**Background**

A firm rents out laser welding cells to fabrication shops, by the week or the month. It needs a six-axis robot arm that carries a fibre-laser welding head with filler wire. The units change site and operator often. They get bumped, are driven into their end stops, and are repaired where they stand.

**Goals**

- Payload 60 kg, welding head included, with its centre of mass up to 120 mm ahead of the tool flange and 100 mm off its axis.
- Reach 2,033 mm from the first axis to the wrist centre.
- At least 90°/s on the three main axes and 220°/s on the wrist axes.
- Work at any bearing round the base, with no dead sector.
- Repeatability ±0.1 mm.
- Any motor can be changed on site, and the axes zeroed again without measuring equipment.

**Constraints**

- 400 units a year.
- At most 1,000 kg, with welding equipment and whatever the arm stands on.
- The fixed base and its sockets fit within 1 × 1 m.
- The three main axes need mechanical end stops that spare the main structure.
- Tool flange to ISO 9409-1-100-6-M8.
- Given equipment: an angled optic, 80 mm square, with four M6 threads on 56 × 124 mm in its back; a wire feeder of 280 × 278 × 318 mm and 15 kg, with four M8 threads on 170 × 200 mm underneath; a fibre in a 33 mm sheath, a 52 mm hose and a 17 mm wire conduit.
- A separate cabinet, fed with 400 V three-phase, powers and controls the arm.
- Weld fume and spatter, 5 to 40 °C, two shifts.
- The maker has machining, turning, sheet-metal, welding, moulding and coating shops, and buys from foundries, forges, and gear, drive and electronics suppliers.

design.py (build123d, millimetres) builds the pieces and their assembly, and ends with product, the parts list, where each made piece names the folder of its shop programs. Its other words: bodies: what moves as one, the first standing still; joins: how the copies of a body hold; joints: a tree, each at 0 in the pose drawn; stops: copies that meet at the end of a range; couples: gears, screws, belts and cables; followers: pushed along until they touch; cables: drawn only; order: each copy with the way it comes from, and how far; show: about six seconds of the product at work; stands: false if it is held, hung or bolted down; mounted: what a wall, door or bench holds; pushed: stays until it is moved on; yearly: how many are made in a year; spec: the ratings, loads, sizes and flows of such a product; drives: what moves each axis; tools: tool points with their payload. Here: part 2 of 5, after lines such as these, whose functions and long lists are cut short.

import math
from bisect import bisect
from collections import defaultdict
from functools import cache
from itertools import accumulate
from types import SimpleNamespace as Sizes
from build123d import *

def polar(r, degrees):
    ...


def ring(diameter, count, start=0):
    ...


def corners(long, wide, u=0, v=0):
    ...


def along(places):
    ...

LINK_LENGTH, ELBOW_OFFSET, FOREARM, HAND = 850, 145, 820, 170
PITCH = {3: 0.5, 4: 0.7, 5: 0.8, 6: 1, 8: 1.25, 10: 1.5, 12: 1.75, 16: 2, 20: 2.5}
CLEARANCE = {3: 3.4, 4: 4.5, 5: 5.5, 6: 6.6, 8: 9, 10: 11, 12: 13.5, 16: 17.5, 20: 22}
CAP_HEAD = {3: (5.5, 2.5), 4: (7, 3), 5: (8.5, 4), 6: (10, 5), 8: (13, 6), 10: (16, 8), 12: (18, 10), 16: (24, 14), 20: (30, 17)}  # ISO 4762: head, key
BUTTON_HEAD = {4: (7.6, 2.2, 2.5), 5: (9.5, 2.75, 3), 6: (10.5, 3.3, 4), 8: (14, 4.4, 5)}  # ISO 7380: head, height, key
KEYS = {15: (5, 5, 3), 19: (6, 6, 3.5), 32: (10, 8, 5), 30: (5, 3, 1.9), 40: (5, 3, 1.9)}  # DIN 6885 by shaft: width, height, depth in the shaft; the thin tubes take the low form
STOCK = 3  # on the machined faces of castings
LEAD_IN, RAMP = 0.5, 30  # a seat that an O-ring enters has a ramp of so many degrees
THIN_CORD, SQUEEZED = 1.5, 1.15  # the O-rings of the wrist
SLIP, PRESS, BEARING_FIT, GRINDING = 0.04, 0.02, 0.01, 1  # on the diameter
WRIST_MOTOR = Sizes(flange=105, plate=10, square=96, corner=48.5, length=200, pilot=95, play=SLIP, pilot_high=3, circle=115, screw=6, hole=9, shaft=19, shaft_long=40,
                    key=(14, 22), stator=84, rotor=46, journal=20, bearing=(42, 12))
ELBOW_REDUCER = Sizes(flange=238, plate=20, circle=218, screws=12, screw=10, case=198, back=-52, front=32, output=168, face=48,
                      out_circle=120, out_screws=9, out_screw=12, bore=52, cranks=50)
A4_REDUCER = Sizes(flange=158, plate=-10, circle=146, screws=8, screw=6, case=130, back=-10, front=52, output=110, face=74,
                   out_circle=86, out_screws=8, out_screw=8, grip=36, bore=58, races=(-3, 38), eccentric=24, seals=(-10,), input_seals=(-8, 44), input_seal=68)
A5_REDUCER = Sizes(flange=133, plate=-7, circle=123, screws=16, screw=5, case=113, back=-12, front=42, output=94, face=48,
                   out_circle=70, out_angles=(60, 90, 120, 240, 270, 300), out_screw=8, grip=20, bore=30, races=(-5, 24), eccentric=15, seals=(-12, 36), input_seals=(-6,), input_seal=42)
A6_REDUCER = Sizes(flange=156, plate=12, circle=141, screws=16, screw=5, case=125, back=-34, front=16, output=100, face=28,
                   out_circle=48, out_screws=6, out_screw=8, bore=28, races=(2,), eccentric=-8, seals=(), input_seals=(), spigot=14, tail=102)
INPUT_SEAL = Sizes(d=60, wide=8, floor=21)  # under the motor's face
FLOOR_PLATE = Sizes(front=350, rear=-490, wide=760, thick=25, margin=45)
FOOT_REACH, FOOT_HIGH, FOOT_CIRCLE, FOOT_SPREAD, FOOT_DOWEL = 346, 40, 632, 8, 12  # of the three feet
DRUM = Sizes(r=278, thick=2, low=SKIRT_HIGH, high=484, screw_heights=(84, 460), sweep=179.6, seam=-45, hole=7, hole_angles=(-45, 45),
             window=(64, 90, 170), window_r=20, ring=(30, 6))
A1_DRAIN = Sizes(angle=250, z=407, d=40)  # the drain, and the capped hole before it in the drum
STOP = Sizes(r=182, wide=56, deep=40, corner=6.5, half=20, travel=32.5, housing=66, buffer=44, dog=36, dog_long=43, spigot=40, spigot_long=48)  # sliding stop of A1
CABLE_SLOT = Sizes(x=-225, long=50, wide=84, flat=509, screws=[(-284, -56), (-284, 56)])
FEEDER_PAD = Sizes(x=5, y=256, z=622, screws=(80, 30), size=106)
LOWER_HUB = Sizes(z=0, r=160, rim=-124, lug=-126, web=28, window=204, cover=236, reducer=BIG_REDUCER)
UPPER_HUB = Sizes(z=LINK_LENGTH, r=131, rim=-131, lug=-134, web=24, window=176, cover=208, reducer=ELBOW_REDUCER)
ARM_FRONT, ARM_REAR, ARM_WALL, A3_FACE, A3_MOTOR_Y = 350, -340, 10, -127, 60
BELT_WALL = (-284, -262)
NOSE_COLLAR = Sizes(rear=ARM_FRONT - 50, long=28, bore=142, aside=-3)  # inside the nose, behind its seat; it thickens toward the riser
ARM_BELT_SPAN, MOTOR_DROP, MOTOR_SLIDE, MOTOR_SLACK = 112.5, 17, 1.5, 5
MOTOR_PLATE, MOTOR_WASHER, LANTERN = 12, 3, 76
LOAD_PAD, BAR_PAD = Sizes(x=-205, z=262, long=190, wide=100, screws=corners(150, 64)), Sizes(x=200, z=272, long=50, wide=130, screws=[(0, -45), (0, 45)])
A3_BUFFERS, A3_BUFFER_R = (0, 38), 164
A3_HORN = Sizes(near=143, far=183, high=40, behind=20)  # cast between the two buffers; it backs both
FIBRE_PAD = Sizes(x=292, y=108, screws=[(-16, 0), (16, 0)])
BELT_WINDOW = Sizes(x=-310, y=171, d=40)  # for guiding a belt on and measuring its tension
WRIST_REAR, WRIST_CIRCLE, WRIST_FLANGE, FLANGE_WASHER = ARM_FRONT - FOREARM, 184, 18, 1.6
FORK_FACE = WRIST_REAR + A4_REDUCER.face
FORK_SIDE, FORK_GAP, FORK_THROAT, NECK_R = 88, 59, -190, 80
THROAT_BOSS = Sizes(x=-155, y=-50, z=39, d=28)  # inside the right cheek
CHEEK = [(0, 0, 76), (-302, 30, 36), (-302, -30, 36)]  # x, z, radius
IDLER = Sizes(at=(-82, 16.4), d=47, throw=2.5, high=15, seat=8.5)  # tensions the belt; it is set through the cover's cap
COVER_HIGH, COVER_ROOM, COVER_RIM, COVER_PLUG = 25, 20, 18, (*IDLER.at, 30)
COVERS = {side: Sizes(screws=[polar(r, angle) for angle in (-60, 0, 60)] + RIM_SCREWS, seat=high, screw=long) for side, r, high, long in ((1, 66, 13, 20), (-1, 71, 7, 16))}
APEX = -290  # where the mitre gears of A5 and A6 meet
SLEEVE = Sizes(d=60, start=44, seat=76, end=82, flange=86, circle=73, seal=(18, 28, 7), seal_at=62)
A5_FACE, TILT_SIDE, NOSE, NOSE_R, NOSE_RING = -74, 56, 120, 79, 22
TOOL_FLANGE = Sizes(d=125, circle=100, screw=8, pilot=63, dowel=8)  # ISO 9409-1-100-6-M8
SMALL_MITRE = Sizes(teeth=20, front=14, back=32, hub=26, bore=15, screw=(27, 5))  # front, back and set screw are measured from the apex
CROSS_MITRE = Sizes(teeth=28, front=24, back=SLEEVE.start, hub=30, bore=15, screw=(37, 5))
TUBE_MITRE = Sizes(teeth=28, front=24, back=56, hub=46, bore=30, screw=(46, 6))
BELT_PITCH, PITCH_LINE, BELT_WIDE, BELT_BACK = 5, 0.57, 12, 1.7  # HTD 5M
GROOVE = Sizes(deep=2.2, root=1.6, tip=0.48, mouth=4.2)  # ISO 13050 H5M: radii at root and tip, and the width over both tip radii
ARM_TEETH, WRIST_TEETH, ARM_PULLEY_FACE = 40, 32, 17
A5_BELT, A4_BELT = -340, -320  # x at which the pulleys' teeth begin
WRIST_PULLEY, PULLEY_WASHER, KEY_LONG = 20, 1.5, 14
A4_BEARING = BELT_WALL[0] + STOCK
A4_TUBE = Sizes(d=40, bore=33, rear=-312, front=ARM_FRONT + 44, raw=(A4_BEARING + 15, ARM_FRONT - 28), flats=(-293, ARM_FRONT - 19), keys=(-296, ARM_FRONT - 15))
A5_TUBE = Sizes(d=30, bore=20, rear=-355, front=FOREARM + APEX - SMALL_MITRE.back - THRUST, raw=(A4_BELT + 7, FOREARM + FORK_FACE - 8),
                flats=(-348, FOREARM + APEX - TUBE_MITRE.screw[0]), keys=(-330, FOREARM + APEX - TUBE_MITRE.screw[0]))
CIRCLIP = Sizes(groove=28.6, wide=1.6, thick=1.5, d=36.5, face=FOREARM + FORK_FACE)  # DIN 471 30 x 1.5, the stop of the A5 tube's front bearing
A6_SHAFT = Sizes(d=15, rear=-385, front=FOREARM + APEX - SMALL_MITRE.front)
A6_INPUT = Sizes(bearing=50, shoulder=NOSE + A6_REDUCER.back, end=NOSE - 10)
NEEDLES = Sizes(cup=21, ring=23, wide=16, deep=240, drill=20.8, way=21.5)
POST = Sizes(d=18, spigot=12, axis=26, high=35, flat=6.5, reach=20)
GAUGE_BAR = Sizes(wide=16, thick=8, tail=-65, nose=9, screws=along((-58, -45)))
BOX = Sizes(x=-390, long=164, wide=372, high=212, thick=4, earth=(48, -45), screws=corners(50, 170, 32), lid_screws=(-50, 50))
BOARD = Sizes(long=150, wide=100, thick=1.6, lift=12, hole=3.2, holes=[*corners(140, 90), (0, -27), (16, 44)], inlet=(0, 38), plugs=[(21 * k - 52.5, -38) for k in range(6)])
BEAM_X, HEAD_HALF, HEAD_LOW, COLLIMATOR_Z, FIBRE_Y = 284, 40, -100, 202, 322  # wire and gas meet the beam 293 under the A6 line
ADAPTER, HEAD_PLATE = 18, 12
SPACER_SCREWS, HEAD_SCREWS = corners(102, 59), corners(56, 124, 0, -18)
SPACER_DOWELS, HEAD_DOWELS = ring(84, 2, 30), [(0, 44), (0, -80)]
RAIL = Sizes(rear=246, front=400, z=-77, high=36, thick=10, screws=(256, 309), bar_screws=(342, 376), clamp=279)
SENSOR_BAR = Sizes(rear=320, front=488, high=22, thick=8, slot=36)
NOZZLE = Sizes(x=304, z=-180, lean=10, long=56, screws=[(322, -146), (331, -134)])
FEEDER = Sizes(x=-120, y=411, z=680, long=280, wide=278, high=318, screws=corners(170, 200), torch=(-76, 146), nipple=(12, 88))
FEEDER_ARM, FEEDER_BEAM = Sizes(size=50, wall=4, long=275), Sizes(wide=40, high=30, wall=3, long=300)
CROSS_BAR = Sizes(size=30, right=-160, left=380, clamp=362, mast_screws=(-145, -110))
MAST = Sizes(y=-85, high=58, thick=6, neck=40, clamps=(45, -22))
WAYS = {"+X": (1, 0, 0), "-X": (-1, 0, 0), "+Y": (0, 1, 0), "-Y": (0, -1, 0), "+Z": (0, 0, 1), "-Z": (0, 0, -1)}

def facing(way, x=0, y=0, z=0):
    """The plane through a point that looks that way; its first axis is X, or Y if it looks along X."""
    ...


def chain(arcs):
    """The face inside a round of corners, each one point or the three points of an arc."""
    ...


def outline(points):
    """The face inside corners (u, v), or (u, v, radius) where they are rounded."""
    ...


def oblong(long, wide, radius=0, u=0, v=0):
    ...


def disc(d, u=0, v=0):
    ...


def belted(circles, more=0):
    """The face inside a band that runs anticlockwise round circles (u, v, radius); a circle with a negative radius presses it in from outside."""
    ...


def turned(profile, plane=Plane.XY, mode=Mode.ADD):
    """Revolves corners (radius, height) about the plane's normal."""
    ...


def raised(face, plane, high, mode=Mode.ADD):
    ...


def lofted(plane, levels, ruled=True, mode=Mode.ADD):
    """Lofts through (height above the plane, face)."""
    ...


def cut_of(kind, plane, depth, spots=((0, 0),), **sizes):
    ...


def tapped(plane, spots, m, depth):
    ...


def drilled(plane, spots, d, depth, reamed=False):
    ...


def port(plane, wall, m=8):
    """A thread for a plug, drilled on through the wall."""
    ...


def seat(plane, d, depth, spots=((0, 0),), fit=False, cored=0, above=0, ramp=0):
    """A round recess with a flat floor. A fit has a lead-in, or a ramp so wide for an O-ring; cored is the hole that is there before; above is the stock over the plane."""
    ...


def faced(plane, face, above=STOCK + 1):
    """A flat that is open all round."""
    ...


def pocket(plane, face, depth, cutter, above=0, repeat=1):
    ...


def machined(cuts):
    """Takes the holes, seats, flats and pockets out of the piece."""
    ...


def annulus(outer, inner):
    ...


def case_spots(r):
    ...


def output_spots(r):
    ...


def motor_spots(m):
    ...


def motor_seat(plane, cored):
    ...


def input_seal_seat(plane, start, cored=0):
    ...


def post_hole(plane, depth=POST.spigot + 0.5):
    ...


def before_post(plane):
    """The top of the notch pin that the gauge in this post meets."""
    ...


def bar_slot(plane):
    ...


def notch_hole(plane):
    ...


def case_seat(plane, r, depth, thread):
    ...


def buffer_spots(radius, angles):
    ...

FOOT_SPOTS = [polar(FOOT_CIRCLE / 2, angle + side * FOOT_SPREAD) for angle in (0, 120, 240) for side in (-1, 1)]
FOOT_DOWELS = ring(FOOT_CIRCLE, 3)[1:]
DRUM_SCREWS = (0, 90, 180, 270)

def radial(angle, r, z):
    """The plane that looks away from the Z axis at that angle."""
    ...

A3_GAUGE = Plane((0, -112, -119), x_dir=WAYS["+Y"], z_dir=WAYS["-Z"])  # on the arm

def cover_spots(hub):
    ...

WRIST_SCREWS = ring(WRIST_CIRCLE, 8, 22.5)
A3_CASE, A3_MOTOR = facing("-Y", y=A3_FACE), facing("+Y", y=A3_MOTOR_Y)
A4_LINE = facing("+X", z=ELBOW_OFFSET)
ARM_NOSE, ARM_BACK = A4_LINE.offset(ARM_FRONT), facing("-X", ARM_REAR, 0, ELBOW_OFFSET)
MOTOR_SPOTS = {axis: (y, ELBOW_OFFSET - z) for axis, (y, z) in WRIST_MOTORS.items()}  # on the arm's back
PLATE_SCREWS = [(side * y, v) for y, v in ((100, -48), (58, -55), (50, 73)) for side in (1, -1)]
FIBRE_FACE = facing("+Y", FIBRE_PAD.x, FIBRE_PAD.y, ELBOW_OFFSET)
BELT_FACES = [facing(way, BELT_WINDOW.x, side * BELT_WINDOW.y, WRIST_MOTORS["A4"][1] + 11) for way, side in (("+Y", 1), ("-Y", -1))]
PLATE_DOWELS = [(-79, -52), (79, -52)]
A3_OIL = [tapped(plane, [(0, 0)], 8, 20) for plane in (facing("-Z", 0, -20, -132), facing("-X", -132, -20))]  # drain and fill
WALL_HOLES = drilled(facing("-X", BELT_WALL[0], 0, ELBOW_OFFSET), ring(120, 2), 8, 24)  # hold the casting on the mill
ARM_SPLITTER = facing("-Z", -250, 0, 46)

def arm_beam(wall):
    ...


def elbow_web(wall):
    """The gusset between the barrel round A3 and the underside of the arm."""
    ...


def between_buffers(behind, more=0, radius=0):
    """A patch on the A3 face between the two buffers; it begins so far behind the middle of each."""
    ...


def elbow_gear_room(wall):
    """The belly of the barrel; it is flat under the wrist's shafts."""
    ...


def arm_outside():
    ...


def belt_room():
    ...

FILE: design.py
@cache
def arm_rooms():
    with BuildPart() as hollow:
        add(arm_beam(ARM_WALL))
        elbow_web(ARM_WALL)
        add(elbow_gear_room(12), mode=Mode.SUBTRACT)
        raised(disc(500), A4_LINE.offset(BELT_WALL[1]), NOSE_COLLAR.rear - BELT_WALL[1], Mode.INTERSECT)
        turned([(0, -140), (121, -140), (121, -90), (108, -70), (108, 10), (122, 28), (139, 54), (168, 140), (0, 140)], facing("+Y"), Mode.SUBTRACT)
        r = A4_REDUCER.flange / 2 - STOCK
        turned([(0, BELT_WALL[0] - 10), (27, BELT_WALL[0] - 10), (27, 200), (r, 280), (r, ARM_FRONT + 60), (0, ARM_FRONT + 63)], A4_LINE)
        raised(disc(2 * r + 10) - disc(NOSE_COLLAR.bore, NOSE_COLLAR.aside), A4_LINE.offset(NOSE_COLLAR.rear), NOSE_COLLAR.long, Mode.SUBTRACT)
        raised(belt_room(), ARM_BACK.offset(40), ARM_REAR - 40 - BELT_WALL[0])
    with BuildPart() as gear_room:
        r = ELBOW_REDUCER.case / 2 - STOCK
        turned([(0, -175), (r - 2, -175), (r, A3_FACE - STOCK), (r, 5), (84, 25), (80, 36, 6), (0, 36)], facing("+Y"))
        add(elbow_gear_room(0))
    return [hollow.part, gear_room.part]


@cache
def arm_cuts():
    bearing = facing("-X", A4_BEARING, 0, ELBOW_OFFSET)
    cuts = [faced(A3_CASE, belted([(0, 0, 124), *((*polar(175, angle), 34) for angle in A3_BUFFERS)]) - between_buffers(A3_HORN.behind - 5, 4)),
            *(pocket(A3_CASE, Rot(0, 0, angle) * oblong(92, 24, 11, A3_BUFFER_R, side * (A3_HORN.behind - 12)), 0, 20, above=A3_HORN.high + 1)
              for angle, side in zip(A3_BUFFERS, (1, -1))), *case_seat(A3_CASE, ELBOW_REDUCER, 54, 29),
            tapped(A3_CASE, buffer_spots(A3_BUFFER_R, A3_BUFFERS), 10, 20), *motor_seat(A3_MOTOR, 130), input_seal_seat(A3_MOTOR, 11),
            seat(A3_MOTOR.offset(-INPUT_SEAL.floor), ELBOW_REDUCER.bore, 5), *A3_OIL, cut_of("ream", ARM_BACK, 12, PLATE_DOWELS, d=6 - PRESS, drill=5.8, drill_depth=12, point=118),
            faced(FIBRE_FACE, oblong(68, 40, 10)), tapped(FIBRE_FACE, FIBRE_PAD.screws, 6, 18),
            *(cut for face in BELT_FACES for cut in (faced(face, disc(58)), seat(face, BELT_WINDOW.d, 38, fit=True))),
            pocket(A3_CASE, oblong(70, 24, 11, 0, A3_GAUGE.origin.Z - 12), 26, 20, above=1), post_hole(A3_GAUGE),
            faced(ARM_NOSE, annulus(212, 146), 2 * STOCK), seat(ARM_NOSE, A4_REDUCER.flange, 20, fit=True, cored=150), tapped(ARM_NOSE, WRIST_SCREWS, 8, 24),
            faced(ARM_BACK, oblong(346, 168, 20, 0, 9), 2 * STOCK), tapped(ARM_BACK, PLATE_SCREWS, 8, 16),
            seat(bearing, 76, 0, cored=54, above=STOCK + 1), seat(bearing, 68 - BEARING_FIT, 15, fit=True, cored=54),
            faced(ARM_SPLITTER, oblong(40, 36, 5)), tapped(ARM_SPLITTER, [(0, 0)], 8, 19)]
    for pad in (LOAD_PAD, BAR_PAD):
        top = facing("+Z", pad.x, 0, pad.z)
        cuts += [faced(top, oblong(pad.long + 10, pad.wide + 6, 5), above=STOCK + 3), tapped(top, pad.screws, 8, 18)]
    return cuts


def make_arm_housing():
    with BuildPart() as part:
        add(arm_outside())
        add(arm_rooms(), mode=Mode.SUBTRACT)
        machined([WALL_HOLES, *arm_cuts()])
    return part.part


# ================================================================ wrist castings
FORK_BACK = facing("-X", FORK_FACE)
FORK_OIL = tapped(facing("+X", FORK_THROAT), ring(36, 2, 90), 8, 22)  # for the mitre gears' grease
# Four bolts hold the fork on the mill, two through the web and two through the cheeks; their heads lie in cast dimples under the covers
WEB_BOLTS, CHEEK_BOLTS, DIMPLE = [(-199.5, z) for z in (-38, 38)], [(-132, z) for z in (-38, 38)], FORK_SIDE - 6
IDLER_SCREW = [(IDLER.at[0] + IDLER.throw, IDLER.at[1])]
A5_GAUGE = Plane((-104, -FORK_GAP, 0), x_dir=WAYS["-X"], z_dir=WAYS["+Y"])
A4_NOTCH = facing("-Y", FORK_FACE + 11, -NECK_R - 0.5)


def cheek_face(side, y=FORK_SIDE, x=0):
    return facing("+Y" if side > 0 else "-Y", x, side * y)


WEB_HOLES = [drilled(cheek_face(side, DIMPLE), WEB_BOLTS, 8, DIMPLE + 1) for side in (1, -1)]
CHEEK_HOLES = [cut_of("tap", cheek_face(side, DIMPLE), 12, CHEEK_BOLTS, d=8, drill=8 - PITCH[8], drill_depth=26) for side in (1, -1)]  # plugged afterwards


@cache
def fork_outside():
    with BuildPart() as part:
        side = FORK_SIDE + STOCK
        lofted(Plane.XZ, [(-side, belted(CHEEK)), (0, belted(CHEEK, 3)), (side, belted(CHEEK))])
        turned([(0, 3 + STOCK), (NECK_R, 3 + STOCK), (NECK_R, -40, 60), (66, -100), (0, -100)], FORK_BACK)
        for face in (cheek_face(1, DIMPLE), cheek_face(-1, DIMPLE)):
            for spot in WEB_BOLTS + CHEEK_BOLTS:
                turned([(0, 0), (7, 0), (9, 10), (0, 10)], Plane(face.location * Pos(*spot)), Mode.SUBTRACT)
    return part.part


@cache
def fork_rooms():
    with BuildPart() as gap:
        throat = lambda more: outline([(120, FORK_GAP + more), (FORK_THROAT - 3 * more, FORK_GAP + more, 50), (FORK_THROAT - 3 * more, -FORK_GAP - more, 50), (120, -FORK_GAP - more)])
        lofted(Plane.XY, [(-100, throat(24)), (-60, throat(0)), (60, throat(0)), (100, throat(24))])
        boss = THROAT_BOSS
        turned([(0, -14), (boss.d / 2 + 2, -14), (boss.d / 2, 0, 3), (0, 0)], facing("+Y", boss.x, boss.y, boss.z), Mode.SUBTRACT)
    with BuildPart() as gear_room:
        turned([(0, 50), (27, 48), (27, -110), (0, -110)], FORK_BACK)
        turned([(0, -125), (25, -125), (27, -91), (27, -62), (54, -56, 10), (54, 56, 10), (27, 62), (27, 91), (25, 125), (0, 125)], facing("+Y", APEX))
        raised(oblong(90, 104, 14, APEX + 36), Plane.XZ.offset(-52), 104)
    return [gap.part, gear_room.part]


@cache
def fork_cuts():
    cuts = [faced(FORK_BACK.offset(3), annulus(166, 50), 2 * STOCK), seat(FORK_BACK.offset(3), A4_REDUCER.output, 3, fit=True, cored=54),
            seat(FORK_BACK, 62 - BEARING_FIT, 16, fit=True, cored=54), seat(FORK_BACK.offset(-16), 59.5, 52, cored=54),
            tapped(FORK_BACK, output_spots(A4_REDUCER), 8, 27), post_hole(cheek_face(-1, x=A5_GAUGE.origin.X), FORK_SIDE - FORK_GAP + 1)]
    for side in (1, -1):
        cuts += [faced(cheek_face(side), belted(CHEEK, 3)), tapped(cheek_face(side), COVERS[side].screws, 5, 12), tapped(cheek_face(side), IDLER_SCREW, 6, 14)]
    for side, x in ((1, APEX), (-1, APEX), (1, 0)):
        floor = cheek_face(side, SLEEVE.seat, x)
        cuts += [seat(cheek_face(side, x=x), SLEEVE.flange + 2, FORK_SIDE - SLEEVE.seat, cored=50 * bool(x)),
                 seat(floor, SLEEVE.d + 4, SQUEEZED, cored=50 * bool(x)), seat(floor.offset(-SQUEEZED), SLEEVE.d + SLIP, 17, fit=True, cored=50 * bool(x)),
                 tapped(floor, ring(SLEEVE.circle, 4, 45), 5, 11.5)]
    floor = cheek_face(-1, -A5_FACE)
    return cuts + [seat(cheek_face(-1), A5_REDUCER.flange + 0.5, FORK_SIDE + A5_FACE), seat(floor, A5_REDUCER.case, 16, fit=True), tapped(floor, case_spots(A5_REDUCER), 5, 17)]


def make_fork():
    with BuildPart() as part:
        add(fork_outside())
        add(fork_rooms(), mode=Mode.SUBTRACT)
        machined([*WEB_HOLES, *CHEEK_HOLES, FORK_OIL, notch_hole(A4_NOTCH), *fork_cuts()])
    return part.part


@cache
def fork_cover_outside():
    with BuildPart() as part:
        lofted(Plane.XY, [(-STOCK, belted(CHEEK, -0.2)), (0, belted(CHEEK)), (COVER_HIGH, belted(CHEEK, -3))])
        fillet(part.edges().group_by(Axis.Z)[-1], 15)
    return part.part


@cache
def fork_cover_room():
    with BuildPart() as room:
        lofted(Plane.XY, [(-25, belted(CHEEK, -COVER_RIM - 2)), (-STOCK, belted(CHEEK, -COVER_RIM + 1)), (COVER_ROOM, belted(CHEEK, -COVER_RIM))])
        fillet(room.edges().group_by(Axis.Z)[-1], 4)
    return room.part


@cache
def fork_cover_cuts(side):
    (*plug, d), cover = COVER_PLUG, COVERS[side]
    return [faced(facing("-Z"), belted(CHEEK, 3)), drilled(facing("-Z"), cover.screws, CLEARANCE[5], COVER_HIGH),
            seat(facing("+Z", z=COVER_HIGH), d + 7, 1.5, [plug]), seat(facing("+Z", z=COVER_HIGH - 1.5), d, 5, [plug], fit=True),
            *(seat(facing("+Z", z=COVER_HIGH), 10, COVER_HIGH - cover.seat, spots) for spots in (cover.screws[:3] + cover.screws[5:9] + cover.screws[11:], cover.screws[3:5] + cover.screws[9:11]))]


def fork_cover(side):
    with BuildPart() as part:
        add(fork_cover_outside())
        add(fork_cover_room(), mode=Mode.SUBTRACT)
        machined(fork_cover_cuts(side))
    return part.part


def make_fork_cover():
    return fork_cover(1)


def make_right_fork_cover():
    return fork_cover(-1)


TILT_NOSE = facing("+X", NOSE)
A5_NOTCH, A6_GAUGE = before_post(A5_GAUGE), facing("-Y", HAND - 12, -NOSE_R - 1)
# Fill above and drain below, for the room of the mitre gears and for that of the A6 reducer
TILT_OIL = [port(facing(way, x, y, side * (NOSE_R - 2)), 37) for x, y in ((0, 12), (76, 0)) for way, side in (("+Z", 1), ("-Z", -1))]
A5_OUTPUT = facing("-Y", y=A5_FACE + A5_REDUCER.face)


@cache
def tilt_outside():
    with BuildPart() as part:
        turned([(0, -76), (NOSE_R - 2, -73, 70), (NOSE_R - 2, 84), (NOSE_R, 92), (NOSE_R, NOSE + STOCK), (0, NOSE + STOCK)], facing("+X"))
        # Barrel round the A5 reducer, rib for the A5 notch and pad for the A6 gauge
        turned([(0, 0), (66, 0), (64, TILT_SIDE + 2), (0, TILT_SIDE + 2)], facing("-Y"))
        rib = lambda more, forward=0: oblong(30 + 2 * more, 14 + 2 * more, 3, A5_NOTCH.origin.X + 17 + forward)
        lofted(facing("-Y"), [(-16, rib(0, 12)), (0, rib(1.5)), (42, rib(0))])
        lofted(facing("-Y", NOSE - 11), [(NOSE_R - 6, oblong(27, 32, 4)), (NOSE_R + 4, oblong(25, 28, 4))])
        r, spigot = A5_REDUCER.case / 2 - 2, A5_REDUCER.output / 2 - STOCK
        turned([(0, STOCK), (spigot - 0.2, STOCK), (spigot, STOCK + 4), (r, STOCK + 4), (r + 1.2, 36), (0, 36)], A5_OUTPUT, Mode.SUBTRACT)
        # Flats on which the cheeks pass through the whole tilt
        sweep_room = lambda more: outline([(-100, 100), (-100, -100), (141 + more, -100), (84 + more, 0, 20), (141 + more, 100)])
        for side in (1, -1):
            lofted(cheek_face(side, TILT_SIDE), [(0, sweep_room(0)), (30, sweep_room(4))], mode=Mode.SUBTRACT)
    return part.part


@cache
def tilt_rooms():
    with BuildPart() as gear_room:
        r, tail, ledge = A6_REDUCER.case / 2 - STOCK, A6_REDUCER.tail / 2 - 2.5, NOSE - A6_REDUCER.spigot + 2.5
        turned([(0, -20), (19, -20), (19, 67), (44, 67, 6), (46, 89), (tail, 89), (tail, ledge), (r, ledge), (r, 165), (0, 180)], facing("+X"))
        turned([(0, 8), (49, 8, 8), (46, 38, 14), (24, 40), (24, 56), (22, 90), (0, 90)], facing("+Y", -9))
    return [gear_room.part]


@cache
def tilt_cuts():
    r, left, bearing = A6_REDUCER, cheek_face(1, TILT_SIDE), facing("+X", A6_INPUT.bearing + 14)
    return [faced(TILT_NOSE, annulus(172, 110), 2 * STOCK), seat(TILT_NOSE, r.case, r.spigot + 0.5, fit=True, cored=96, ramp=0.8),
            seat(TILT_NOSE.offset(-r.spigot - 0.5), r.tail + 1, 0.5 - r.back - r.spigot, cored=88), tapped(TILT_NOSE, case_spots(r), 5, 15),
            seat(bearing, 58, 0, cored=38, above=STOCK + 1), seat(bearing, 47 - BEARING_FIT, 14, fit=True, cored=38), seat(bearing.offset(-14), 44, 36, cored=38),
            seat(left, 78 - BEARING_FIT, 10, fit=True, cored=28), seat(left.offset(-10), 72, 12, cored=28),
            seat(cheek_face(-1, TILT_SIDE), A5_REDUCER.case + 3, TILT_SIDE + A5_OUTPUT.origin.Y - 4, cored=86), seat(A5_OUTPUT.offset(4), A5_REDUCER.output, 4, fit=True),
            tapped(A5_OUTPUT, output_spots(A5_REDUCER), 8, 22.5), *bar_slot(A6_GAUGE)]


def make_tilt_housing():
    with BuildPart() as part:
        add(tilt_outside())
        add(tilt_rooms(), mode=Mode.SUBTRACT)
        machined([*tilt_cuts(), *TILT_OIL, notch_hole(A5_NOTCH)])
    return part.part


# ================================================================ turned pieces
def stepped(start, steps, edge, outward):
    """Corners (radius, z) along steps (diameter, z of its end), whose edges are broken where they stand out, and sharp-edged runs (diameter, diameter at the end, z)."""
    points = []
    for k, (*sizes, end) in enumerate(steps):
        r0, r1 = sizes[0] / 2, sizes[-1] / 2
        first = len(sizes) == 1 and (k == 0 or outward * (r0 - steps[k - 1][-2] / 2) > edge)
        last = len(sizes) == 1 and (k == len(steps) - 1 or outward * (r1 - steps[k + 1][0] / 2) > edge)
        points += [(r0 - outward * edge, start), (r0, start + edge)] if first else [(r0, start)]
        points += [(r1, end - edge), (r1 - outward * edge, end)] if last else [(r1, end)]
        start = end
    return [point for k, point in enumerate(points) if not k or point != points[k - 1]]


def round_piece(start, outside, inside=(), edge=LEAD_IN):
    return Sizes(outer=stepped(start, outside, edge, 1), inner=stepped(start, inside, edge, -1), start=start, end=outside[-1][-1])


def lathe_work(shape, plane=Plane.XY):
    turned(shape.outer + (shape.inner[::-1] or [(0, shape.end), (0, shape.start)]), plane)


def turned_piece(shape, cuts=()):
    """A turned piece with its holes and flats."""
    with BuildPart() as part:
        lathe_work(shape)
        machined(cuts)
    return part.part


def keyway_reach(d):
    _, high, sunk = KEYS[d]
    return d / 2 + high - sunk + 0.3


def hub_keyway(d, start, end):
    raised(oblong(keyway_reach(d), KEYS[d][0], 0, keyway_reach(d) / 2), Plane.XY.offset(start), end - start, Mode.SUBTRACT)


def key_outline(d, long, tight=0):
    wide = KEYS[d][0] - tight
    return belted([((long - wide) / 2, 0, wide / 2), ((wide - long) / 2, 0, wide / 2)])


def keyway(z, d=15):
    return pocket(radial(0, d / 2, z), key_outline(d, KEY_LONG, PRESS), KEYS[d][2], 4, above=0.5)


def set_screw_hole(hub, bore, z, m, angle=90):
    return tapped(radial(angle, hub / 2, z), [(0, 0)], m, (hub - bore) / 2 + 2)


WRIST_HOUSING = round_piece(0, [(206, WRIST_FLANGE), (167, 46), (164, A4_REDUCER.face - 4)], [(A4_REDUCER.case, A4_REDUCER.face - 4)], 1)
A4_GAUGE = radial(180, 82.2, A4_NOTCH.origin.X - WRIST_REAR)
A4_OIL = [port(radial(angle, 83.5, A4_REDUCER.eccentric + 4), 20) for angle in (90, 270)]  # fill and drain
WRIST_HOUSING_CUTS = [drilled(facing("-Z"), WRIST_SCREWS, CLEARANCE[8], WRIST_FLANGE + 1), tapped(facing("-Z"), case_spots(A4_REDUCER), 6, 18), *A4_OIL]


def make_wrist_housing():
    return turned_piece(WRIST_HOUSING, [*WRIST_HOUSING_CUTS, *bar_slot(A4_GAUGE)])


NOSE_RING_SHAPE = round_piece(0, [(2 * NOSE_R, 10), (2 * NOSE_R - 1, 148, NOSE_RING)], [(A6_REDUCER.case, 12), (TOOL_FLANGE.d + 2, NOSE_RING)])
NOSE_RING_CUTS = [pocket(facing("+Z", z=NOSE_RING), Rot(0, 0, 180 / A6_REDUCER.screws) * oblong(20, 10, 4.5, A6_REDUCER.circle / 2 + 5), 12, 8, repeat=A6_REDUCER.screws),
                  drilled(facing("+Z", z=10), case_spots(A6_REDUCER), CLEARANCE[5], 10.5)]


def make_nose_ring():
    return turned_piece(NOSE_RING_SHAPE, NOSE_RING_CUTS)


FLANGE_THICK = HAND - NOSE - A6_REDUCER.face
TOOL_SPOTS, DOWEL_SPOT = ring(TOOL_FLANGE.circle, 6), [(0, TOOL_FLANGE.circle / 2)]
TOOL_FLANGE_SHAPE = round_piece(-FLANGE_THICK - 3, [(TOOL_FLANGE.d, 0)], [(A6_REDUCER.output, -FLANGE_THICK), (24, -6), (TOOL_FLANGE.pilot, 0)], 1)
TOOL_FLANGE_CUTS = [tapped(Plane.XY, TOOL_SPOTS, TOOL_FLANGE.screw, 14), drilled(Plane.XY, DOWEL_SPOT, TOOL_FLANGE.dowel - PRESS, 9, reamed=True),
                    seat(Plane.XY.offset(-6), 14, 8.5, output_spots(A6_REDUCER)), drilled(Plane.XY.offset(-14.5), output_spots(A6_REDUCER), CLEARANCE[8], 8)]
A6_NOTCH = radial(180, TOOL_FLANGE.d / 2 + 2, A6_GAUGE.origin.X - HAND)


def make_tool_flange():
    return turned_piece(TOOL_FLANGE_SHAPE, [*TOOL_FLANGE_CUTS, notch_hole(A6_NOTCH)])


SLEEVE_SHAPE = round_piece(SLEEVE.start, [(SLEEVE.d + BEARING_FIT, SLEEVE.seat), (SLEEVE.flange, SLEEVE.end)],
                           [(32 - BEARING_FIT, SLEEVE.start + 9), (SLEEVE.seal[1] - 3, SLEEVE.seal_at), (SLEEVE.seal[1], SLEEVE.end - 9), (32 - BEARING_FIT, SLEEVE.end)])
SLEEVE_SPOTS = ring(SLEEVE.circle, 4, 45)
SLEEVE_CUTS = [drilled(Plane.XY.offset(SLEEVE.end), SLEEVE_SPOTS, CLEARANCE[5], 7)]


def make_bevel_sleeve():
    return turned_piece(SLEEVE_SHAPE, SLEEVE_CUTS)


PULLEY_END = SLEEVE.end + WRIST_PULLEY


def cross_shaft_shape(gear):
    return round_piece(gear.front, [(15 - PRESS, SLEEVE.start), (15 + BEARING_FIT, SLEEVE.start + 9), (SLEEVE.seal[0], SLEEVE.end - 9), (15 + BEARING_FIT, SLEEVE.end), (15 - PRESS, PULLEY_END)])


def cross_shaft_keys(gear):
    return gear.front + 9, PULLEY_END - 9


def cross_shaft_cuts(gear):
    return [*map(keyway, cross_shaft_keys(gear)), tapped(Plane.XY.offset(PULLEY_END), [(0, 0)], 5, 11)]


def make_a5_cross_shaft():
    return turned_piece(cross_shaft_shape(CROSS_MITRE), cross_shaft_cuts(CROSS_MITRE))


def make_a6_cross_shaft():
    return turned_piece(cross_shaft_shape(SMALL_MITRE), cross_shaft_cuts(SMALL_MITRE))


A6_INPUT_SHAPE = round_piece(SMALL_MITRE.front, [(15 - PRESS, SMALL_MITRE.back), (19.8, A6_INPUT.bearing), (20 + BEARING_FIT, A6_INPUT.bearing + 14),
                                                 (25, A6_INPUT.shoulder), (15 - PRESS, A6_INPUT.end)])
A6_INPUT_KEYS = (SMALL_MITRE.front + 9, A6_INPUT.end - 10)


def make_a6_input_shaft():
    return turned_piece(A6_INPUT_SHAPE, [*map(keyway, A6_INPUT_KEYS)])


GEAR_SPACER = round_piece(SMALL_MITRE.back, [(20, SLEEVE.start)], [(15.2, SLEEVE.start)], 0.3)


def make_gear_spacer():
    return turned_piece(GEAR_SPACER)


TUBE_SPACER = round_piece(TUBE_MITRE.back, [(38, APEX - FORK_FACE - 16)], [(A5_TUBE.d + 0.2, APEX - FORK_FACE - 16)], 0.3)


def make_tube_spacer():
    """Takes the mitre gear's thrust to the bearing."""
    return turned_piece(TUBE_SPACER)


ECCENTRIC = round_piece(0, [(25, 1), (20 + BEARING_FIT, IDLER.high)], edge=0.3)
ECCENTRIC_CUTS = [seat(Plane.XY.offset(IDLER.high), 11, IDLER.high - IDLER.seat, along([IDLER.throw])), drilled(Plane.XY.offset(IDLER.high), along([-6.5]), 3, 5),
                  drilled(Plane.XY.offset(IDLER.seat), along([IDLER.throw]), CLEARANCE[6], IDLER.seat + 0.5)]


def make_idler_eccentric():
    """A pin spanner turns it about its screw, which then clamps it."""
    return turned_piece(ECCENTRIC, ECCENTRIC_CUTS)


def tube_flats(tube):
    return [pocket(radial(90, tube.d / 2, z), oblong(10, 24, 4.5), 1, 8) for z in tube.flats]


def tube_keyways(tube):
    return [keyway(z, tube.d) for z in tube.keys]


def a4_shaft_shape(stock=0):
    """The hubs' seats are a little under the bearing's, which is pressed over its own width only."""
    t = A4_TUBE
    hub = t.d - PRESS + stock
    return round_piece(t.rear, [(hub, A4_BEARING), (t.d + BEARING_FIT + stock, t.raw[0]), (t.d + GRINDING, t.raw[1]), (hub, t.front)], [(t.bore, t.bore, t.front)], 1 + stock / 2)


def make_a4_shaft():
    return turned_piece(a4_shaft_shape(), tube_flats(A4_TUBE) + tube_keyways(A4_TUBE))


NEEDLE_SEATS = (A5_TUBE.rear, A5_TUBE.front - NEEDLES.deep, A5_TUBE.front - NEEDLES.wide)


def a5_shaft_shape(stock=0):
    t, n, (rear, middle, front) = A5_TUBE, NEEDLES, NEEDLE_SEATS
    hub, journal = t.d - PRESS + stock, t.d + BEARING_FIT + stock
    return round_piece(t.rear, [(hub, A4_BELT), (journal, t.raw[0]), (t.d + GRINDING, t.raw[1]), (journal, CIRCLIP.face + 16), (hub, t.front)],
                       [(n.cup - PRESS - stock, rear + n.wide), (t.bore, middle - 1), (n.drill, middle), (n.cup - PRESS, middle + n.wide), (n.way, front),
                        (n.ring - BEARING_FIT - stock, t.front)], 0.8 + stock / 2)


def make_a5_shaft():
    with BuildPart() as part:
        lathe_work(a5_shaft_shape())
        raised(annulus(CIRCLIP.d, CIRCLIP.groove), Plane.XY.offset(CIRCLIP.face), -CIRCLIP.wide, Mode.SUBTRACT)
        machined(tube_flats(A5_TUBE) + tube_keyways(A5_TUBE))
    return part.part


A6_SHAFT_KEY = A6_SHAFT.front - 9


def a6_shaft_shape(stock=0):
    return round_piece(A6_SHAFT.rear, [(A6_SHAFT.d + stock, A6_SHAFT.front)], edge=1 + stock / 2)


def make_a6_shaft():
    return turned_piece(a6_shaft_shape(), [keyway(A6_SHAFT_KEY)])


def pulley_d(teeth):
    return teeth * BELT_PITCH / math.pi - 2 * PITCH_LINE


def pulley_teeth(teeth):
    """Round roots, flanks that flare, and rounded tips."""
    g, rim = GROOVE, pulley_d(teeth) / 2
    lip = math.degrees(math.asin(g.mouth / 2 / (rim - g.tip)))
    groove = ((rim - g.tip, -lip, g.tip), (rim - g.deep + g.root, 0, -g.root), (rim - g.tip, lip, g.tip))
    return belted([(*polar(r, 360 * k / teeth + turn), radius) for k in range(teeth) for r, turn, radius in groove])


def pulley(teeth, face, hub, bore, set_screw=None, nose=()):
    """The teeth run from z = -face to 0, their flange and the hub's steps (diameter, length) lie below them, and the nose above. The first step of the bore is keyed."""
    start = -face - 2 - sum(long for _, long in hub)
    steps = [(d, start + z) for (d, _), z in zip(hub[::-1], accumulate(long for _, long in hub[::-1]))]
    core = round(pulley_d(teeth)) - 6
    return Sizes(teeth=teeth, face=face, shape=round_piece(start, [*steps, (core + 12, -face), (core, core, 0), *nose], bore, 0.3), core=core, keyed=bore[0],
                 holes=[set_screw_hole((nose or hub)[0][0], bore[0][0], *set_screw)] if set_screw else [])


WRIST_PULLEY_SIZES = pulley(WRIST_TEETH, 13, [(30, 4), (22, 1)], [(15, 0)])
# Both motor pulleys have their flange toward the motor, so that they slide into their belts
A5_MOTOR_PULLEY = pulley(ARM_TEETH, ARM_PULLEY_FACE, [], [(WRIST_MOTOR.shaft, 10)], set_screw=(5, 5), nose=[(36, 10)])
A4_MOTOR_PULLEY = pulley(ARM_TEETH, ARM_PULLEY_FACE, [(36, 17)], [(WRIST_MOTOR.shaft, 0)], set_screw=(-23.5, 5))
A4_PULLEY = pulley(ARM_TEETH, ARM_PULLEY_FACE, [(58, 17), (47, 3)], [(A4_TUBE.d, -7), (42 - BEARING_FIT, 0)], set_screw=(A4_BELT - A4_TUBE.flats[0], 6, -90))
A5_PULLEY = pulley(ARM_TEETH, ARM_PULLEY_FACE, [(34, 1)], [(A5_TUBE.d, 14)], set_screw=(A5_BELT - A5_TUBE.flats[0], 6, -90), nose=[(48, 14)])


def make_pulley(sizes):
    rim, (bore, keyed) = pulley_d(sizes.teeth) / 2, sizes.keyed
    with BuildPart() as part:
        raised(pulley_teeth(sizes.teeth) - disc(sizes.core - 2), Plane.XY, -sizes.face)
        turned([(rim - 2, 1), (rim + 1, -2), (rim + 1, 1)], mode=Mode.SUBTRACT)  # leads the belt on
        lathe_work(sizes.shape)
        hub_keyway(bore, sizes.shape.start, keyed)
        machined(sizes.holes)
    return part.part


LANTERN_SPOTS = ring(88, 4, 45)
LANTERN_SHAPE = round_piece(-3, [(72 - SLIP, 0), (104, LANTERN - 14), (132, LANTERN)], [(62, LANTERN - 4), (WRIST_MOTOR.pilot, LANTERN)])
LANTERN_FLATS = pocket(Plane.XY.offset(LANTERN), oblong(22, 94, 9, 67), 14.5, 16, repeat=2)  # clear the outer motors
COUPLING = Sizes(d=40, start=-34, end=26, bellows=(-14, 8), screws=(17, -24), screw_out=-14.5)  # the A6 shaft's end is z = 0
# For the key that clamps the coupling on the motor
KEY_HOLE = cut_of("tap", facing("-Y", COUPLING.screw_out, -51, ARM_REAR - MOTOR_PLATE - A6_SHAFT.rear - COUPLING.screws[1]), 14, d=8, drill=8 - PITCH[8], drill_depth=28)
LANTERN_CUTS = [tapped(Plane.XY.offset(LANTERN), motor_spots(WRIST_MOTOR), WRIST_MOTOR.screw, 16), tapped(facing("-Z"), LANTERN_SPOTS, 6, 16), KEY_HOLE]


def make_motor_lantern():
    return turned_piece(LANTERN_SHAPE, [LANTERN_FLATS, *LANTERN_CUTS])

STOP_DOG = round_piece(-STOP.spigot_long, [(STOP.spigot + 4 * PRESS, 0), (STOP.spigot + 6, 2), (STOP.spigot + 2, STOP.dog, 6), (STOP.dog, STOP.dog_long)], edge=1)


def make_stop_dog():
    """Solid, and pressed deep-frozen into the column; the crushed buffer's 71 kN bend it with 400 MPa"""
    return turned_piece(STOP_DOG)


POST_SHAPE = round_piece(-POST.spigot, [(POST.spigot + 1.5 * PRESS, 0), (POST.d, POST.high)])
POST_FLAT = facing("+X", POST.flat, 0, POST.axis)
POST_CUTS = [pocket(POST_FLAT, oblong(26, 22, 4.5, 0, 3), 0, 8, above=3), tapped(POST_FLAT, [(0, 0)], 8, POST.d + 1)]


def make_gauge_post():
    return turned_piece(POST_SHAPE, POST_CUTS)


ADAPTER_SHAPE = round_piece(-5, [(TOOL_FLANGE.pilot - SLIP, 0), (136, ADAPTER)], [(44, ADAPTER)], 1)
ADAPTER_CUTS = [seat(Plane.XY.offset(ADAPTER), 14, 9, TOOL_SPOTS), drilled(Plane.XY.offset(ADAPTER - 9), TOOL_SPOTS, CLEARANCE[8], 10),
                drilled(Plane.XY.offset(ADAPTER), DOWEL_SPOT, TOOL_FLANGE.dowel + 0.05, ADAPTER + 1, reamed=True), tapped(Plane.XY.offset(ADAPTER), SPACER_SCREWS, 8, ADAPTER + 2.5),
                drilled(Plane.XY.offset(ADAPTER), SPACER_DOWELS, 6 + SLIP / 2, ADAPTER + 1, reamed=True)]


def make_head_adapter():
    return turned_piece(ADAPTER_SHAPE, ADAPTER_CUTS)


WIRE_NOZZLE = round_piece(-NOZZLE.long, [(6, 10, -28), (12, -18), (16, -8), (13, 0), (8 - 2 * SLIP, 10)])
WIRE_WAY = [drilled(Plane.XY.offset(WIRE_NOZZLE.end), [(0, 0)], 4.5, 44), cut_of("tap", facing("-Z", z=WIRE_NOZZLE.start), 10, d=3, drill=2.5, drill_depth=23)]


def make_wire_nozzle():
    return turned_piece(WIRE_NOZZLE, WIRE_WAY)


# ================================================================ pieces milled from plate
def slab(face, thick, cuts):
    return Sizes(face=face, thick=thick, cuts=cuts(Plane.XY.offset(thick), facing("-Z")))


def milled_piece(sizes):
    with BuildPart() as part:
        raised(sizes.face, Plane.XY, sizes.thick)
        machined(sizes.cuts)
    return part.part


SIDE_MOTORS = [MOTOR_SPOTS["A4"], MOTOR_SPOTS["A5"]]
PLATE_EARTH = (0, 72)


def motor_slot(spot, d):
    return belted([(*(v * (1 + shift / ARM_BELT_SPAN) for v in spot), d / 2) for shift in (MOTOR_SLIDE, -MOTOR_SLACK)])


MOTOR_PLATE_SIZES = slab(oblong(338, 158, 34, 0, 9), MOTOR_PLATE, lambda top, under: [
    *(pocket(top, motor_slot(spot, WRIST_MOTOR.pilot + 0.1), 4, 20) for spot in SIDE_MOTORS), seat(top.offset(-4), 82, MOTOR_PLATE - 3.5, SIDE_MOTORS),
    seat(top, 72, MOTOR_PLATE + 0.5, fit=True), drilled(top, PLATE_DOWELS, 6 + SLIP, MOTOR_PLATE + 2, reamed=True), tapped(top, [PLATE_EARTH], 6, MOTOR_PLATE + 3),
    tapped(top, [(u + a, v + b) for u, v in SIDE_MOTORS for a, b in motor_spots(WRIST_MOTOR)], WRIST_MOTOR.screw, MOTOR_PLATE + 3),
    drilled(top, PLATE_SCREWS, CLEARANCE[8], MOTOR_PLATE + 1), drilled(top, LANTERN_SPOTS, CLEARANCE[6], MOTOR_PLATE + 1), seat(under, 11, 6.5, LANTERN_SPOTS)])


def make_motor_plate():
    return milled_piece(MOTOR_PLATE_SIZES)


SHOE = Sizes(wide=STOP.wide - 1, thick=15, high=STOP.deep + 5, sunk=5)
SHOE_FACE = facing("+Y", z=9)
SHOE_PLACES = [Rot(0, 0, side * STOP.half) * Pos(STOP.r, 0) * Rot(0, 0, 90 - 90 * side) for side in (1, -1)]
STOP_SHOE = slab(outline([(SHOE.wide / 2, 0, STOP.corner), (-SHOE.wide / 2, 0, STOP.corner), (-SHOE.wide / 2, -SHOE.thick), (SHOE.wide / 2, -SHOE.thick)]), SHOE.high, lambda top, under: [
    seat(SHOE_FACE, 10, SHOE.sunk), drilled(SHOE_FACE, [(0, 0)], CLEARANCE[5], SHOE.thick + 0.5)])


def make_stop_shoe():
    """Spreads the blow of the dog, or of the channel's lips, over the slider's end"""
    return milled_piece(STOP_SHOE)


def slider_flank(side):
    first, second = ((place * Pos(way * side * STOP.buffer / 2, -SHOE.thick)).position for place, way in zip(SHOE_PLACES, (1, -1)))
    return [first, Vector(first.length, 0), second][::side]


STOP_SLIDER = slab(chain([slider_flank(-1), slider_flank(1)]), STOP.deep, lambda top, under: [])
SLIDER_THREADS = [tapped(Plane(place * SHOE_FACE.offset(-SHOE.thick).location), [(0, 0)], 5, 11.5) for place in SHOE_PLACES]


def make_stop_slider():
    """The buffer between the two shoes. It bears 44 kN, more than the drive gives; in a crash it swells to fill the channel and takes 2 kJ, to spare base and column"""
    with BuildPart() as part:
        add(milled_piece(STOP_SLIDER))
        machined(SLIDER_THREADS)
    return part.part


HEAD_BACK = BEAM_X - HEAD_HALF
HEAD_SPACER = slab(oblong(124, 104, 22), HEAD_BACK - HEAD_PLATE - HAND - ADAPTER, lambda top, under: [
    seat(top, 70, top.origin.Z + 0.5), drilled(top, SPACER_SCREWS, CLEARANCE[8], top.origin.Z + 1),
    drilled(top, SPACER_DOWELS, 6 - PRESS, top.origin.Z + 0.5, reamed=True)])


def make_head_spacer():
    return milled_piece(HEAD_SPACER)


HEAD_PLATE_SIZES = slab(oblong(124, 162, 4, 0, -19), HEAD_PLATE, lambda top, under: [
    drilled(top, SPACER_SCREWS, CLEARANCE[8], HEAD_PLATE + 1), drilled(top, HEAD_SCREWS, CLEARANCE[6], HEAD_PLATE + 1), seat(under, 11, 6.5, [(u, -v) for u, v in HEAD_SCREWS]),
    drilled(top, SPACER_DOWELS + HEAD_DOWELS, 6 + SLIP / 2, HEAD_PLATE + 1, reamed=True)])


def make_head_plate():
    return milled_piece(HEAD_PLATE_SIZES)


SIDE_RAIL = slab(oblong(RAIL.front - RAIL.rear, RAIL.high, 2, (RAIL.front + RAIL.rear) / 2), RAIL.thick, lambda top, under: [
    seat(top, 11, 5, along(RAIL.screws)), drilled(top, along(RAIL.screws), CLEARANCE[6], RAIL.thick + 1), tapped(top, along([*RAIL.bar_screws, RAIL.clamp]), 6, RAIL.thick + 2)])


def make_side_rail():
    return milled_piece(SIDE_RAIL)


BAR_SIZES = slab(oblong(GAUGE_BAR.nose - GAUGE_BAR.tail, GAUGE_BAR.wide, 5, (GAUGE_BAR.nose + GAUGE_BAR.tail) / 2), GAUGE_BAR.thick, lambda top, under: [
    drilled(top, GAUGE_BAR.screws, CLEARANCE[5], GAUGE_BAR.thick + 1), cut_of("tap", top, GAUGE_BAR.thick + 1, d=8, drill=6.75, drill_depth=GAUGE_BAR.thick + 4)])


def make_gauge_bar():
    """Lies in a slot of one link, and holds the gauge over the next"""
    return milled_piece(BAR_SIZES)


HOLDER_THICK = 16
NOZZLE_SEAT = Plane((NOZZLE.x, NOZZLE.z, HOLDER_THICK / 2), x_dir=(0, 0, 1), z_dir=(*polar(1, -90 - NOZZLE.lean), 0))
NOZZLE_TOE = polar(9, -NOZZLE.lean)
NOZZLE_HOLDER = slab(outline([(NOZZLE.x - NOZZLE_TOE[0], NOZZLE.z - NOZZLE_TOE[1], 1), (NOZZLE.x + NOZZLE_TOE[0], NOZZLE.z + NOZZLE_TOE[1], 1), (343, -132, 3), (329, -122, 3),
                              (311, -153, 6), (299, -151, 1)]), HOLDER_THICK, lambda top, under: [drilled(top, NOZZLE.screws, CLEARANCE[5], HOLDER_THICK + 1)])
NOZZLE_HOLES = [cut_of("ream", NOZZLE_SEAT, 11, d=8, drill=7.8, drill_depth=11, point=118), drilled(NOZZLE_SEAT, [(0, 0)], 4, 30)]


def make_nozzle_holder():
    with BuildPart() as part:
        add(milled_piece(NOZZLE_HOLDER))
        machined(NOZZLE_HOLES)
    return part.part


GAS_TUBE = Sizes(d=8, wall=1, above=158, below=80, r=24, bend=25, tip=66)


def gas_line():
    """Runs down Z, and bends toward +X."""
    g = GAS_TUBE
    with BuildLine() as path:
        Line((0, g.above), (0, -g.below))
        knee = CenterArc((g.r, -g.below), g.r, 180, g.bend)
        PolarLine(knee @ 1, g.tip, g.bend - 90)
    return Plane.XZ * path.wire()


def make_gas_tube():
    g, path = GAS_TUBE, gas_line()
    with BuildPart() as part:
        sweep(Plane.XY.offset(g.above) * annulus(g.d, g.d - 2 * g.wall), path)
    return part.part


# ================================================================ sawn tube
def tube_piece(wide, high, wall, start, end, cuts=()):
    with BuildPart() as part:
        raised(oblong(wide, high, wall + 1) - oblong(wide - 2 * wall, high - 2 * wall, 1), Plane.XY.offset(start), end - start)
        machined(cuts)
    return part.part


def make_feeder_arm():
    return tube_piece(FEEDER_ARM.size, FEEDER_ARM.size, FEEDER_ARM.wall, 0, FEEDER_ARM.long)


FEEDER_BEAM_CUTS = [drilled(radial(angle, FEEDER_BEAM.high / 2, 0), along([u for u, _ in FEEDER.screws[:2]]), d, FEEDER_BEAM.wall + 1)
                    for angle, d in ((90, CLEARANCE[8]), (-90, 15))]  # the screws' heads pass the lower wall


def make_feeder_beam():
    b = FEEDER_BEAM
    return tube_piece(b.wide, b.high, b.wall, -b.long / 2, b.long / 2, FEEDER_BEAM_CUTS)


CROSS_BAR_CUTS = [drilled(radial(-90, CROSS_BAR.size / 2, 0), along([v for _, v in BAR_PAD.screws]), CLEARANCE[8], CROSS_BAR.size + 1),
                  drilled(radial(-90, CROSS_BAR.size / 2, 0), along(CROSS_BAR.mast_screws), CLEARANCE[5], CROSS_BAR.size + 1),
                  tapped(radial(90, CROSS_BAR.size / 2, CROSS_BAR.clamp), [(0, 0)], 6, 10)]


def make_cross_bar():
    b = CROSS_BAR
    with BuildPart() as part:
        raised(oblong(b.size, b.size), Plane.XY.offset(b.right), b.left - b.right)
        machined(CROSS_BAR_CUTS)
    return part.part


# ================================================================ sheet
def pierced(face, d, spots):
    return face - [disc(d, *spot) for spot in spots]


def sheet(thick, face, flanges=(), cuts=()):
    """A flat face, and flanges (angle of the edge's normal, distance of the edge, outline along and up from the bend) that fold up by 90 degrees at a radius of one thickness."""
    return Sizes(thick=thick, face=face, flanges=flanges, cuts=cuts)


def flange_outline(wide, high, u=0):
    return outline([(u - wide / 2, 0), (u + wide / 2, 0), (u + wide / 2, high, 3), (u - wide / 2, high, 3)])


def flange_plane(thick, angle, distance):
    """The outer face of a flange; its origin lies where the bend ends."""
    return Plane((*polar(distance + 2 * thick, angle), 2 * thick), x_dir=(*polar(1, angle + 90), 0), z_dir=(*polar(1, angle), 0))


def flange_root(face):
    return face.edges().sort_by(Axis.Y)[0].bounding_box()


def sheet_piece(sizes):
    t = sizes.thick
    with BuildPart() as part:
        raised(sizes.face, Plane.XY, t)
        for angle, distance, face in sizes.flanges:
            plane, box = flange_plane(t, angle, distance), flange_root(face)
            raised(face, plane, -t)
            bend = chain([[Vector(distance, 2 * t) + Vector(*polar(r, a)) for a in turn] for r, turn in ((2 * t, (-90, -45, 0)), (t, (0, -45, -90)))])
            raised(bend, Plane(plane.x_dir * box.max.X, x_dir=plane.z_dir, z_dir=-plane.x_dir), box.size.X)
        machined(sizes.cuts)
    return part.part


FLOOR_MIDDLE, FLOOR_LONG = (FLOOR_PLATE.front + FLOOR_PLATE.rear) / 2, FLOOR_PLATE.front - FLOOR_PLATE.rear
ANCHORS = corners(FLOOR_LONG - 2 * FLOOR_PLATE.margin, FLOOR_PLATE.wide - 2 * FLOOR_PLATE.margin, FLOOR_MIDDLE)
FLOOR_SHEET = sheet(FLOOR_PLATE.thick, pierced(oblong(FLOOR_LONG, FLOOR_PLATE.wide, 5, FLOOR_MIDDLE), 22, ANCHORS),
                    cuts=[tapped(Plane.XY.offset(FLOOR_PLATE.thick), FOOT_SPOTS, 20, FLOOR_PLATE.thick + 5),
                          drilled(Plane.XY.offset(FLOOR_PLATE.thick), FOOT_DOWELS, FOOT_DOWEL - PRESS, FLOOR_PLATE.thick + 3, reamed=True)])


def make_floor_plate():
    return sheet_piece(FLOOR_SHEET)


def hub_cover(hub):
    return sheet(3, pierced(disc(hub.cover), CLEARANCE[5], cover_spots(hub)))


def make_lower_hub_cover():
    return sheet_piece(hub_cover(LOWER_HUB))


def make_upper_hub_cover():
    return sheet_piece(hub_cover(UPPER_HUB))


WASHER_SHEET = sheet(PULLEY_WASHER, annulus(56, CLEARANCE[5]))


def make_pulley_washer():
    return sheet_piece(WASHER_SHEET)


# The slot cover is drawn upside down: its flange hangs before the rim of the column's plate
SLOT_COVER = sheet(2, pierced(oblong(41, 128, 0, -295.5), CLEARANCE[6], CABLE_SLOT.screws), [(180, 316, flange_outline(128, 20))])


def make_slot_cover():
    return sheet_piece(SLOT_COVER)


X30 = Sizes(at=(70, 110), window=(112, 38), screws=corners(130, 32), screw=4)  # size 24B housing
X31 = Sizes(at=(-110, 110), d=24, screws=corners(28.3, 28.3), screw=3)  # M23 socket with a flange of 35
BOX_PANEL, BOX_FRONT = (flange_plane(BOX.thick, angle, BOX.long / 2) for angle in (180, 0))
BOX_SIDES = [flange_plane(BOX.thick, angle, BOX.wide / 2) for angle in (90, -90)]
BOX_WINDOW, PANEL_EARTH = (0, DRUM.window[2] - FOOT_HIGH - 2 * BOX.thick), (160, 60)
LID_SPOTS = [(u, 18) for u in BOX.lid_screws]
BOARD_PLACE = Pos(-10, 0, BOX.thick) * Rot(0, 0, 90)


def shifted(spots, by):
    return [(u + by[0], v + by[1]) for u, v in spots]


def box_wall(high):
    """Above its bend it widens to meet the hood."""
    half = [(BOX.wide / 2 - 2, 0), (BOX.wide / 2 - 2, 14), (BOX.wide / 2 + 7.5, 14), (BOX.wide / 2 + 7.5, high, 3)]
    return outline([*half, *((-u, *rest) for u, *rest in half[::-1])])


TRAY = sheet(BOX.thick, pierced(oblong(BOX.long, BOX.wide) - disc(36, *BOX.earth), CLEARANCE[6], BOX.screws),
             [*((angle, BOX.wide / 2, flange_outline(BOX.long - 12, 30)) for angle in (90, -90)),
              (0, BOX.long / 2, box_wall(BOX_WINDOW[1] + 8) - oblong(*DRUM.window[:2], DRUM.window_r, *BOX_WINDOW)),
              (180, BOX.long / 2, box_wall(BOX.high - 10.5) - [oblong(*X30.window, 3, *X30.at), disc(X31.d, *X31.at), disc(CLEARANCE[6], *PANEL_EARTH)])],
             [*(tapped(side, LID_SPOTS, 4, BOX.thick + 2) for side in BOX_SIDES), *(tapped(BOX_PANEL, shifted(x.screws, x.at), x.screw, BOX.thick + 2) for x in (X30, X31)),
              tapped(Plane(BOARD_PLACE), BOARD.holes, 3, BOX.thick + 2)])


def make_connector_tray():
    return sheet_piece(TRAY)


# The hood is drawn upside down. It shares the harness's window with the tray, so it lifts off with every cable in place
HOOD_LONG, HOOD_WIDE = BOX.long + 4 * BOX.thick - 2, BOX.wide + 4 * BOX.thick - 3
HOOD = sheet(1.5, oblong(HOOD_LONG, HOOD_WIDE),
             [(0, HOOD_LONG / 2, flange_outline(HOOD_WIDE - 5, 88) - oblong(*DRUM.window[:2], DRUM.window_r, 0, BOX.high + FOOT_HIGH - DRUM.window[2] - 3)),
              *((90 * side, HOOD_WIDE / 2, pierced(flange_outline(HOOD_LONG - 3, BOX.high - 4, 1.5 * side), CLEARANCE[4], [(u, BOX.high - 3 - 2 * BOX.thick - v) for u, v in LID_SPOTS]))
                for side in (1, -1))])


def make_connector_hood():
    return sheet_piece(HOOD)


FEEDER_PLATE = sheet(10, pierced(oblong(FEEDER_PAD.size, FEEDER_PAD.size, 8), CLEARANCE[10], corners(*FEEDER_PAD.screws)))


def make_feeder_plate():
    return sheet_piece(FEEDER_PLATE)


SENSOR_SHEET = sheet(SENSOR_BAR.thick, oblong(SENSOR_BAR.front - SENSOR_BAR.rear, SENSOR_BAR.high, 1, (SENSOR_BAR.front + SENSOR_BAR.rear) / 2) - oblong(2 * SENSOR_BAR.slot, 8, 3, SENSOR_BAR.front),
                     cuts=[drilled(Plane.XY.offset(SENSOR_BAR.thick), along(RAIL.bar_screws), CLEARANCE[6], SENSOR_BAR.thick + 1)])


def make_sensor_bar():
    return sheet_piece(SENSOR_SHEET)


# The shelf is drawn upside down, with its outer edge folded toward the beams
SHELF = sheet(3, pierced(oblong(FEEDER.long + 90, FEEDER.wide, 0, -43), CLEARANCE[8], FEEDER.screws), [(-90, FEEDER.wide / 2, flange_outline(FEEDER.long + 90, 14, -43))])


def make_feeder_shelf():
    return sheet_piece(SHELF)


MAST_TOP, MAST_FOOT = (flange_plane(MAST.thick, angle, MAST.high / 2) for angle in (90, -90))
MAST_CLAMPS = [(-x, 30) for x in MAST.clamps]
MAST_WEB = outline([(-MAST.neck / 2, 0), (MAST.neck / 2, 0), (MAST.neck / 2, 8), (65, MAST.high - 14), (65, MAST.high), (-42, MAST.high), (-42, MAST.high - 14), (-MAST.neck / 2, 8)])
MAST_SHEET = sheet(MAST.thick, Pos(0, -MAST.high / 2) * MAST_WEB, [(90, MAST.high / 2, flange_outline(107, 50, -11.5)), (-90, MAST.high / 2, flange_outline(MAST.neck, 60))],
                   [tapped(MAST_TOP, MAST_CLAMPS, 6, MAST.thick + 2), tapped(MAST_FOOT, [(0, MAST.y - 2 * MAST.thick - y) for y in CROSS_BAR.mast_screws], 5, MAST.thick + 2)])


def make_hose_mast():
    return sheet_piece(MAST_SHEET)


BRACKET_FACE, BRACKET_CLAMP = flange_plane(6, 0, 40), (0, 74)
FIBRE_BRACKET = sheet(6, pierced(oblong(68, 30, 0, 6), CLEARANCE[6], FIBRE_PAD.screws), [(0, 40, flange_outline(30, 90))], [tapped(BRACKET_FACE, [BRACKET_CLAMP], 6, 8)])


def make_fibre_bracket():
    return sheet_piece(FIBRE_BRACKET)


def drum_half(window):
    """A half of the drum, about +X; window: the angle at which the harness passes, if it does."""
    d = DRUM
    with BuildPart() as part:
        revolve(Rot(0, 0, -d.sweep / 2) * (Plane.XZ * oblong(d.thick, d.high - d.low, 0, d.r + d.thick / 2, (d.high + d.low) / 2)), Axis.Z, d.sweep)
        for angle in d.hole_angles:
            for z in d.screw_heights:
                raised(disc(d.hole), radial(angle, d.r - 5, z), 10, Mode.SUBTRACT)
        if window:
            wide, high, z = d.window
            raised(oblong(high, wide, d.window_r), radial(window, d.r - 10, z), 20, Mode.SUBTRACT)
            raised(disc(A1_DRAIN.d), radial(window + A1_DRAIN.angle - 180, d.r - 10, A1_DRAIN.z), 20, Mode.SUBTRACT)
    return part.part


def make_front_drum_half():
    return drum_half(None)


def make_rear_drum_half():
    return drum_half(DRUM.seam)


DRUM_RING_CUTS = [tapped(radial(angle - DRUM.seam, DRUM.r, 0), [(0, 0)], 6, 8) for angle in DRUM_SCREWS]


def make_drum_ring():
    """Joins the halves of the drum at the top"""
    high, thick = DRUM.ring
    with BuildPart() as part:
        revolve(Plane.XZ * oblong(thick, high, 0, DRUM.r - thick / 2), Axis.Z, 2 * DRUM.sweep)
        machined(DRUM_RING_CUTS)
    return part.part


def make_resolver_board():
    with BuildPart() as part:
        raised(pierced(oblong(BOARD.long, BOARD.wide), BOARD.hole, BOARD.holes), Plane.XY, BOARD.thick)
    return part.part


# ================================================================ standard parts
def hexagon(across):
    return outline(ring(across / math.cos(math.pi / 6), 6))


def ring_piece(outer, inner, start, end):
    with BuildPart() as part:
        raised(annulus(outer, inner), Plane.XY.offset(start), end - start)
    return part.part


def make_cap_screw(m, long):
    head, key = CAP_HEAD[m]
    with BuildPart() as part:
        turned([(0, -long), (m / 2 - 0.4, -long), (m / 2, 0.4 - long), (m / 2, 0), (head / 2, 0), (head / 2, 0.9 * m), (head / 2 - 0.09 * m, m), (0, m)])
        raised(hexagon(key), Plane.XY.offset(m), -0.55 * m, Mode.SUBTRACT)
    return part.part


def make_button_screw(m, long):
    head, high, key = BUTTON_HEAD[m]
    with BuildPart() as part:
        turned([(0, -long), (m / 2 - 0.4, -long), (m / 2, 0.4 - long), (m / 2, 0), (head / 2, 0), (head / 2, 0.15 * high), (0.4 * head, 0.62 * high), (0.2 * head, high), (0, high)])
        raised(hexagon(key), Plane.XY.offset(high), -0.6 * high, Mode.SUBTRACT)
    return part.part


def make_set_screw(m, long):
    with BuildPart() as part:
        turned([(0, -long), (m / 2 - 0.6, -long), (m / 2, 0.6 - long), (m / 2, 0), (0, 0)])
        raised(hexagon(m / 2), Plane.XY, -0.39 * long, Mode.SUBTRACT)
    return part.part


def make_key(d):
    with BuildPart() as part:
        raised(key_outline(d, KEY_LONG), Plane.XY.offset(-KEYS[d][2]), KEYS[d][1])
    return part.part


def make_circlip():
    with BuildPart() as part:
        raised(pierced(annulus(CIRCLIP.d, CIRCLIP.groove) - oblong(20, 3, 0, 15), 2, [(16, -3.5), (16, 3.5)]), Plane.XY, -CIRCLIP.thick)
    return part.part
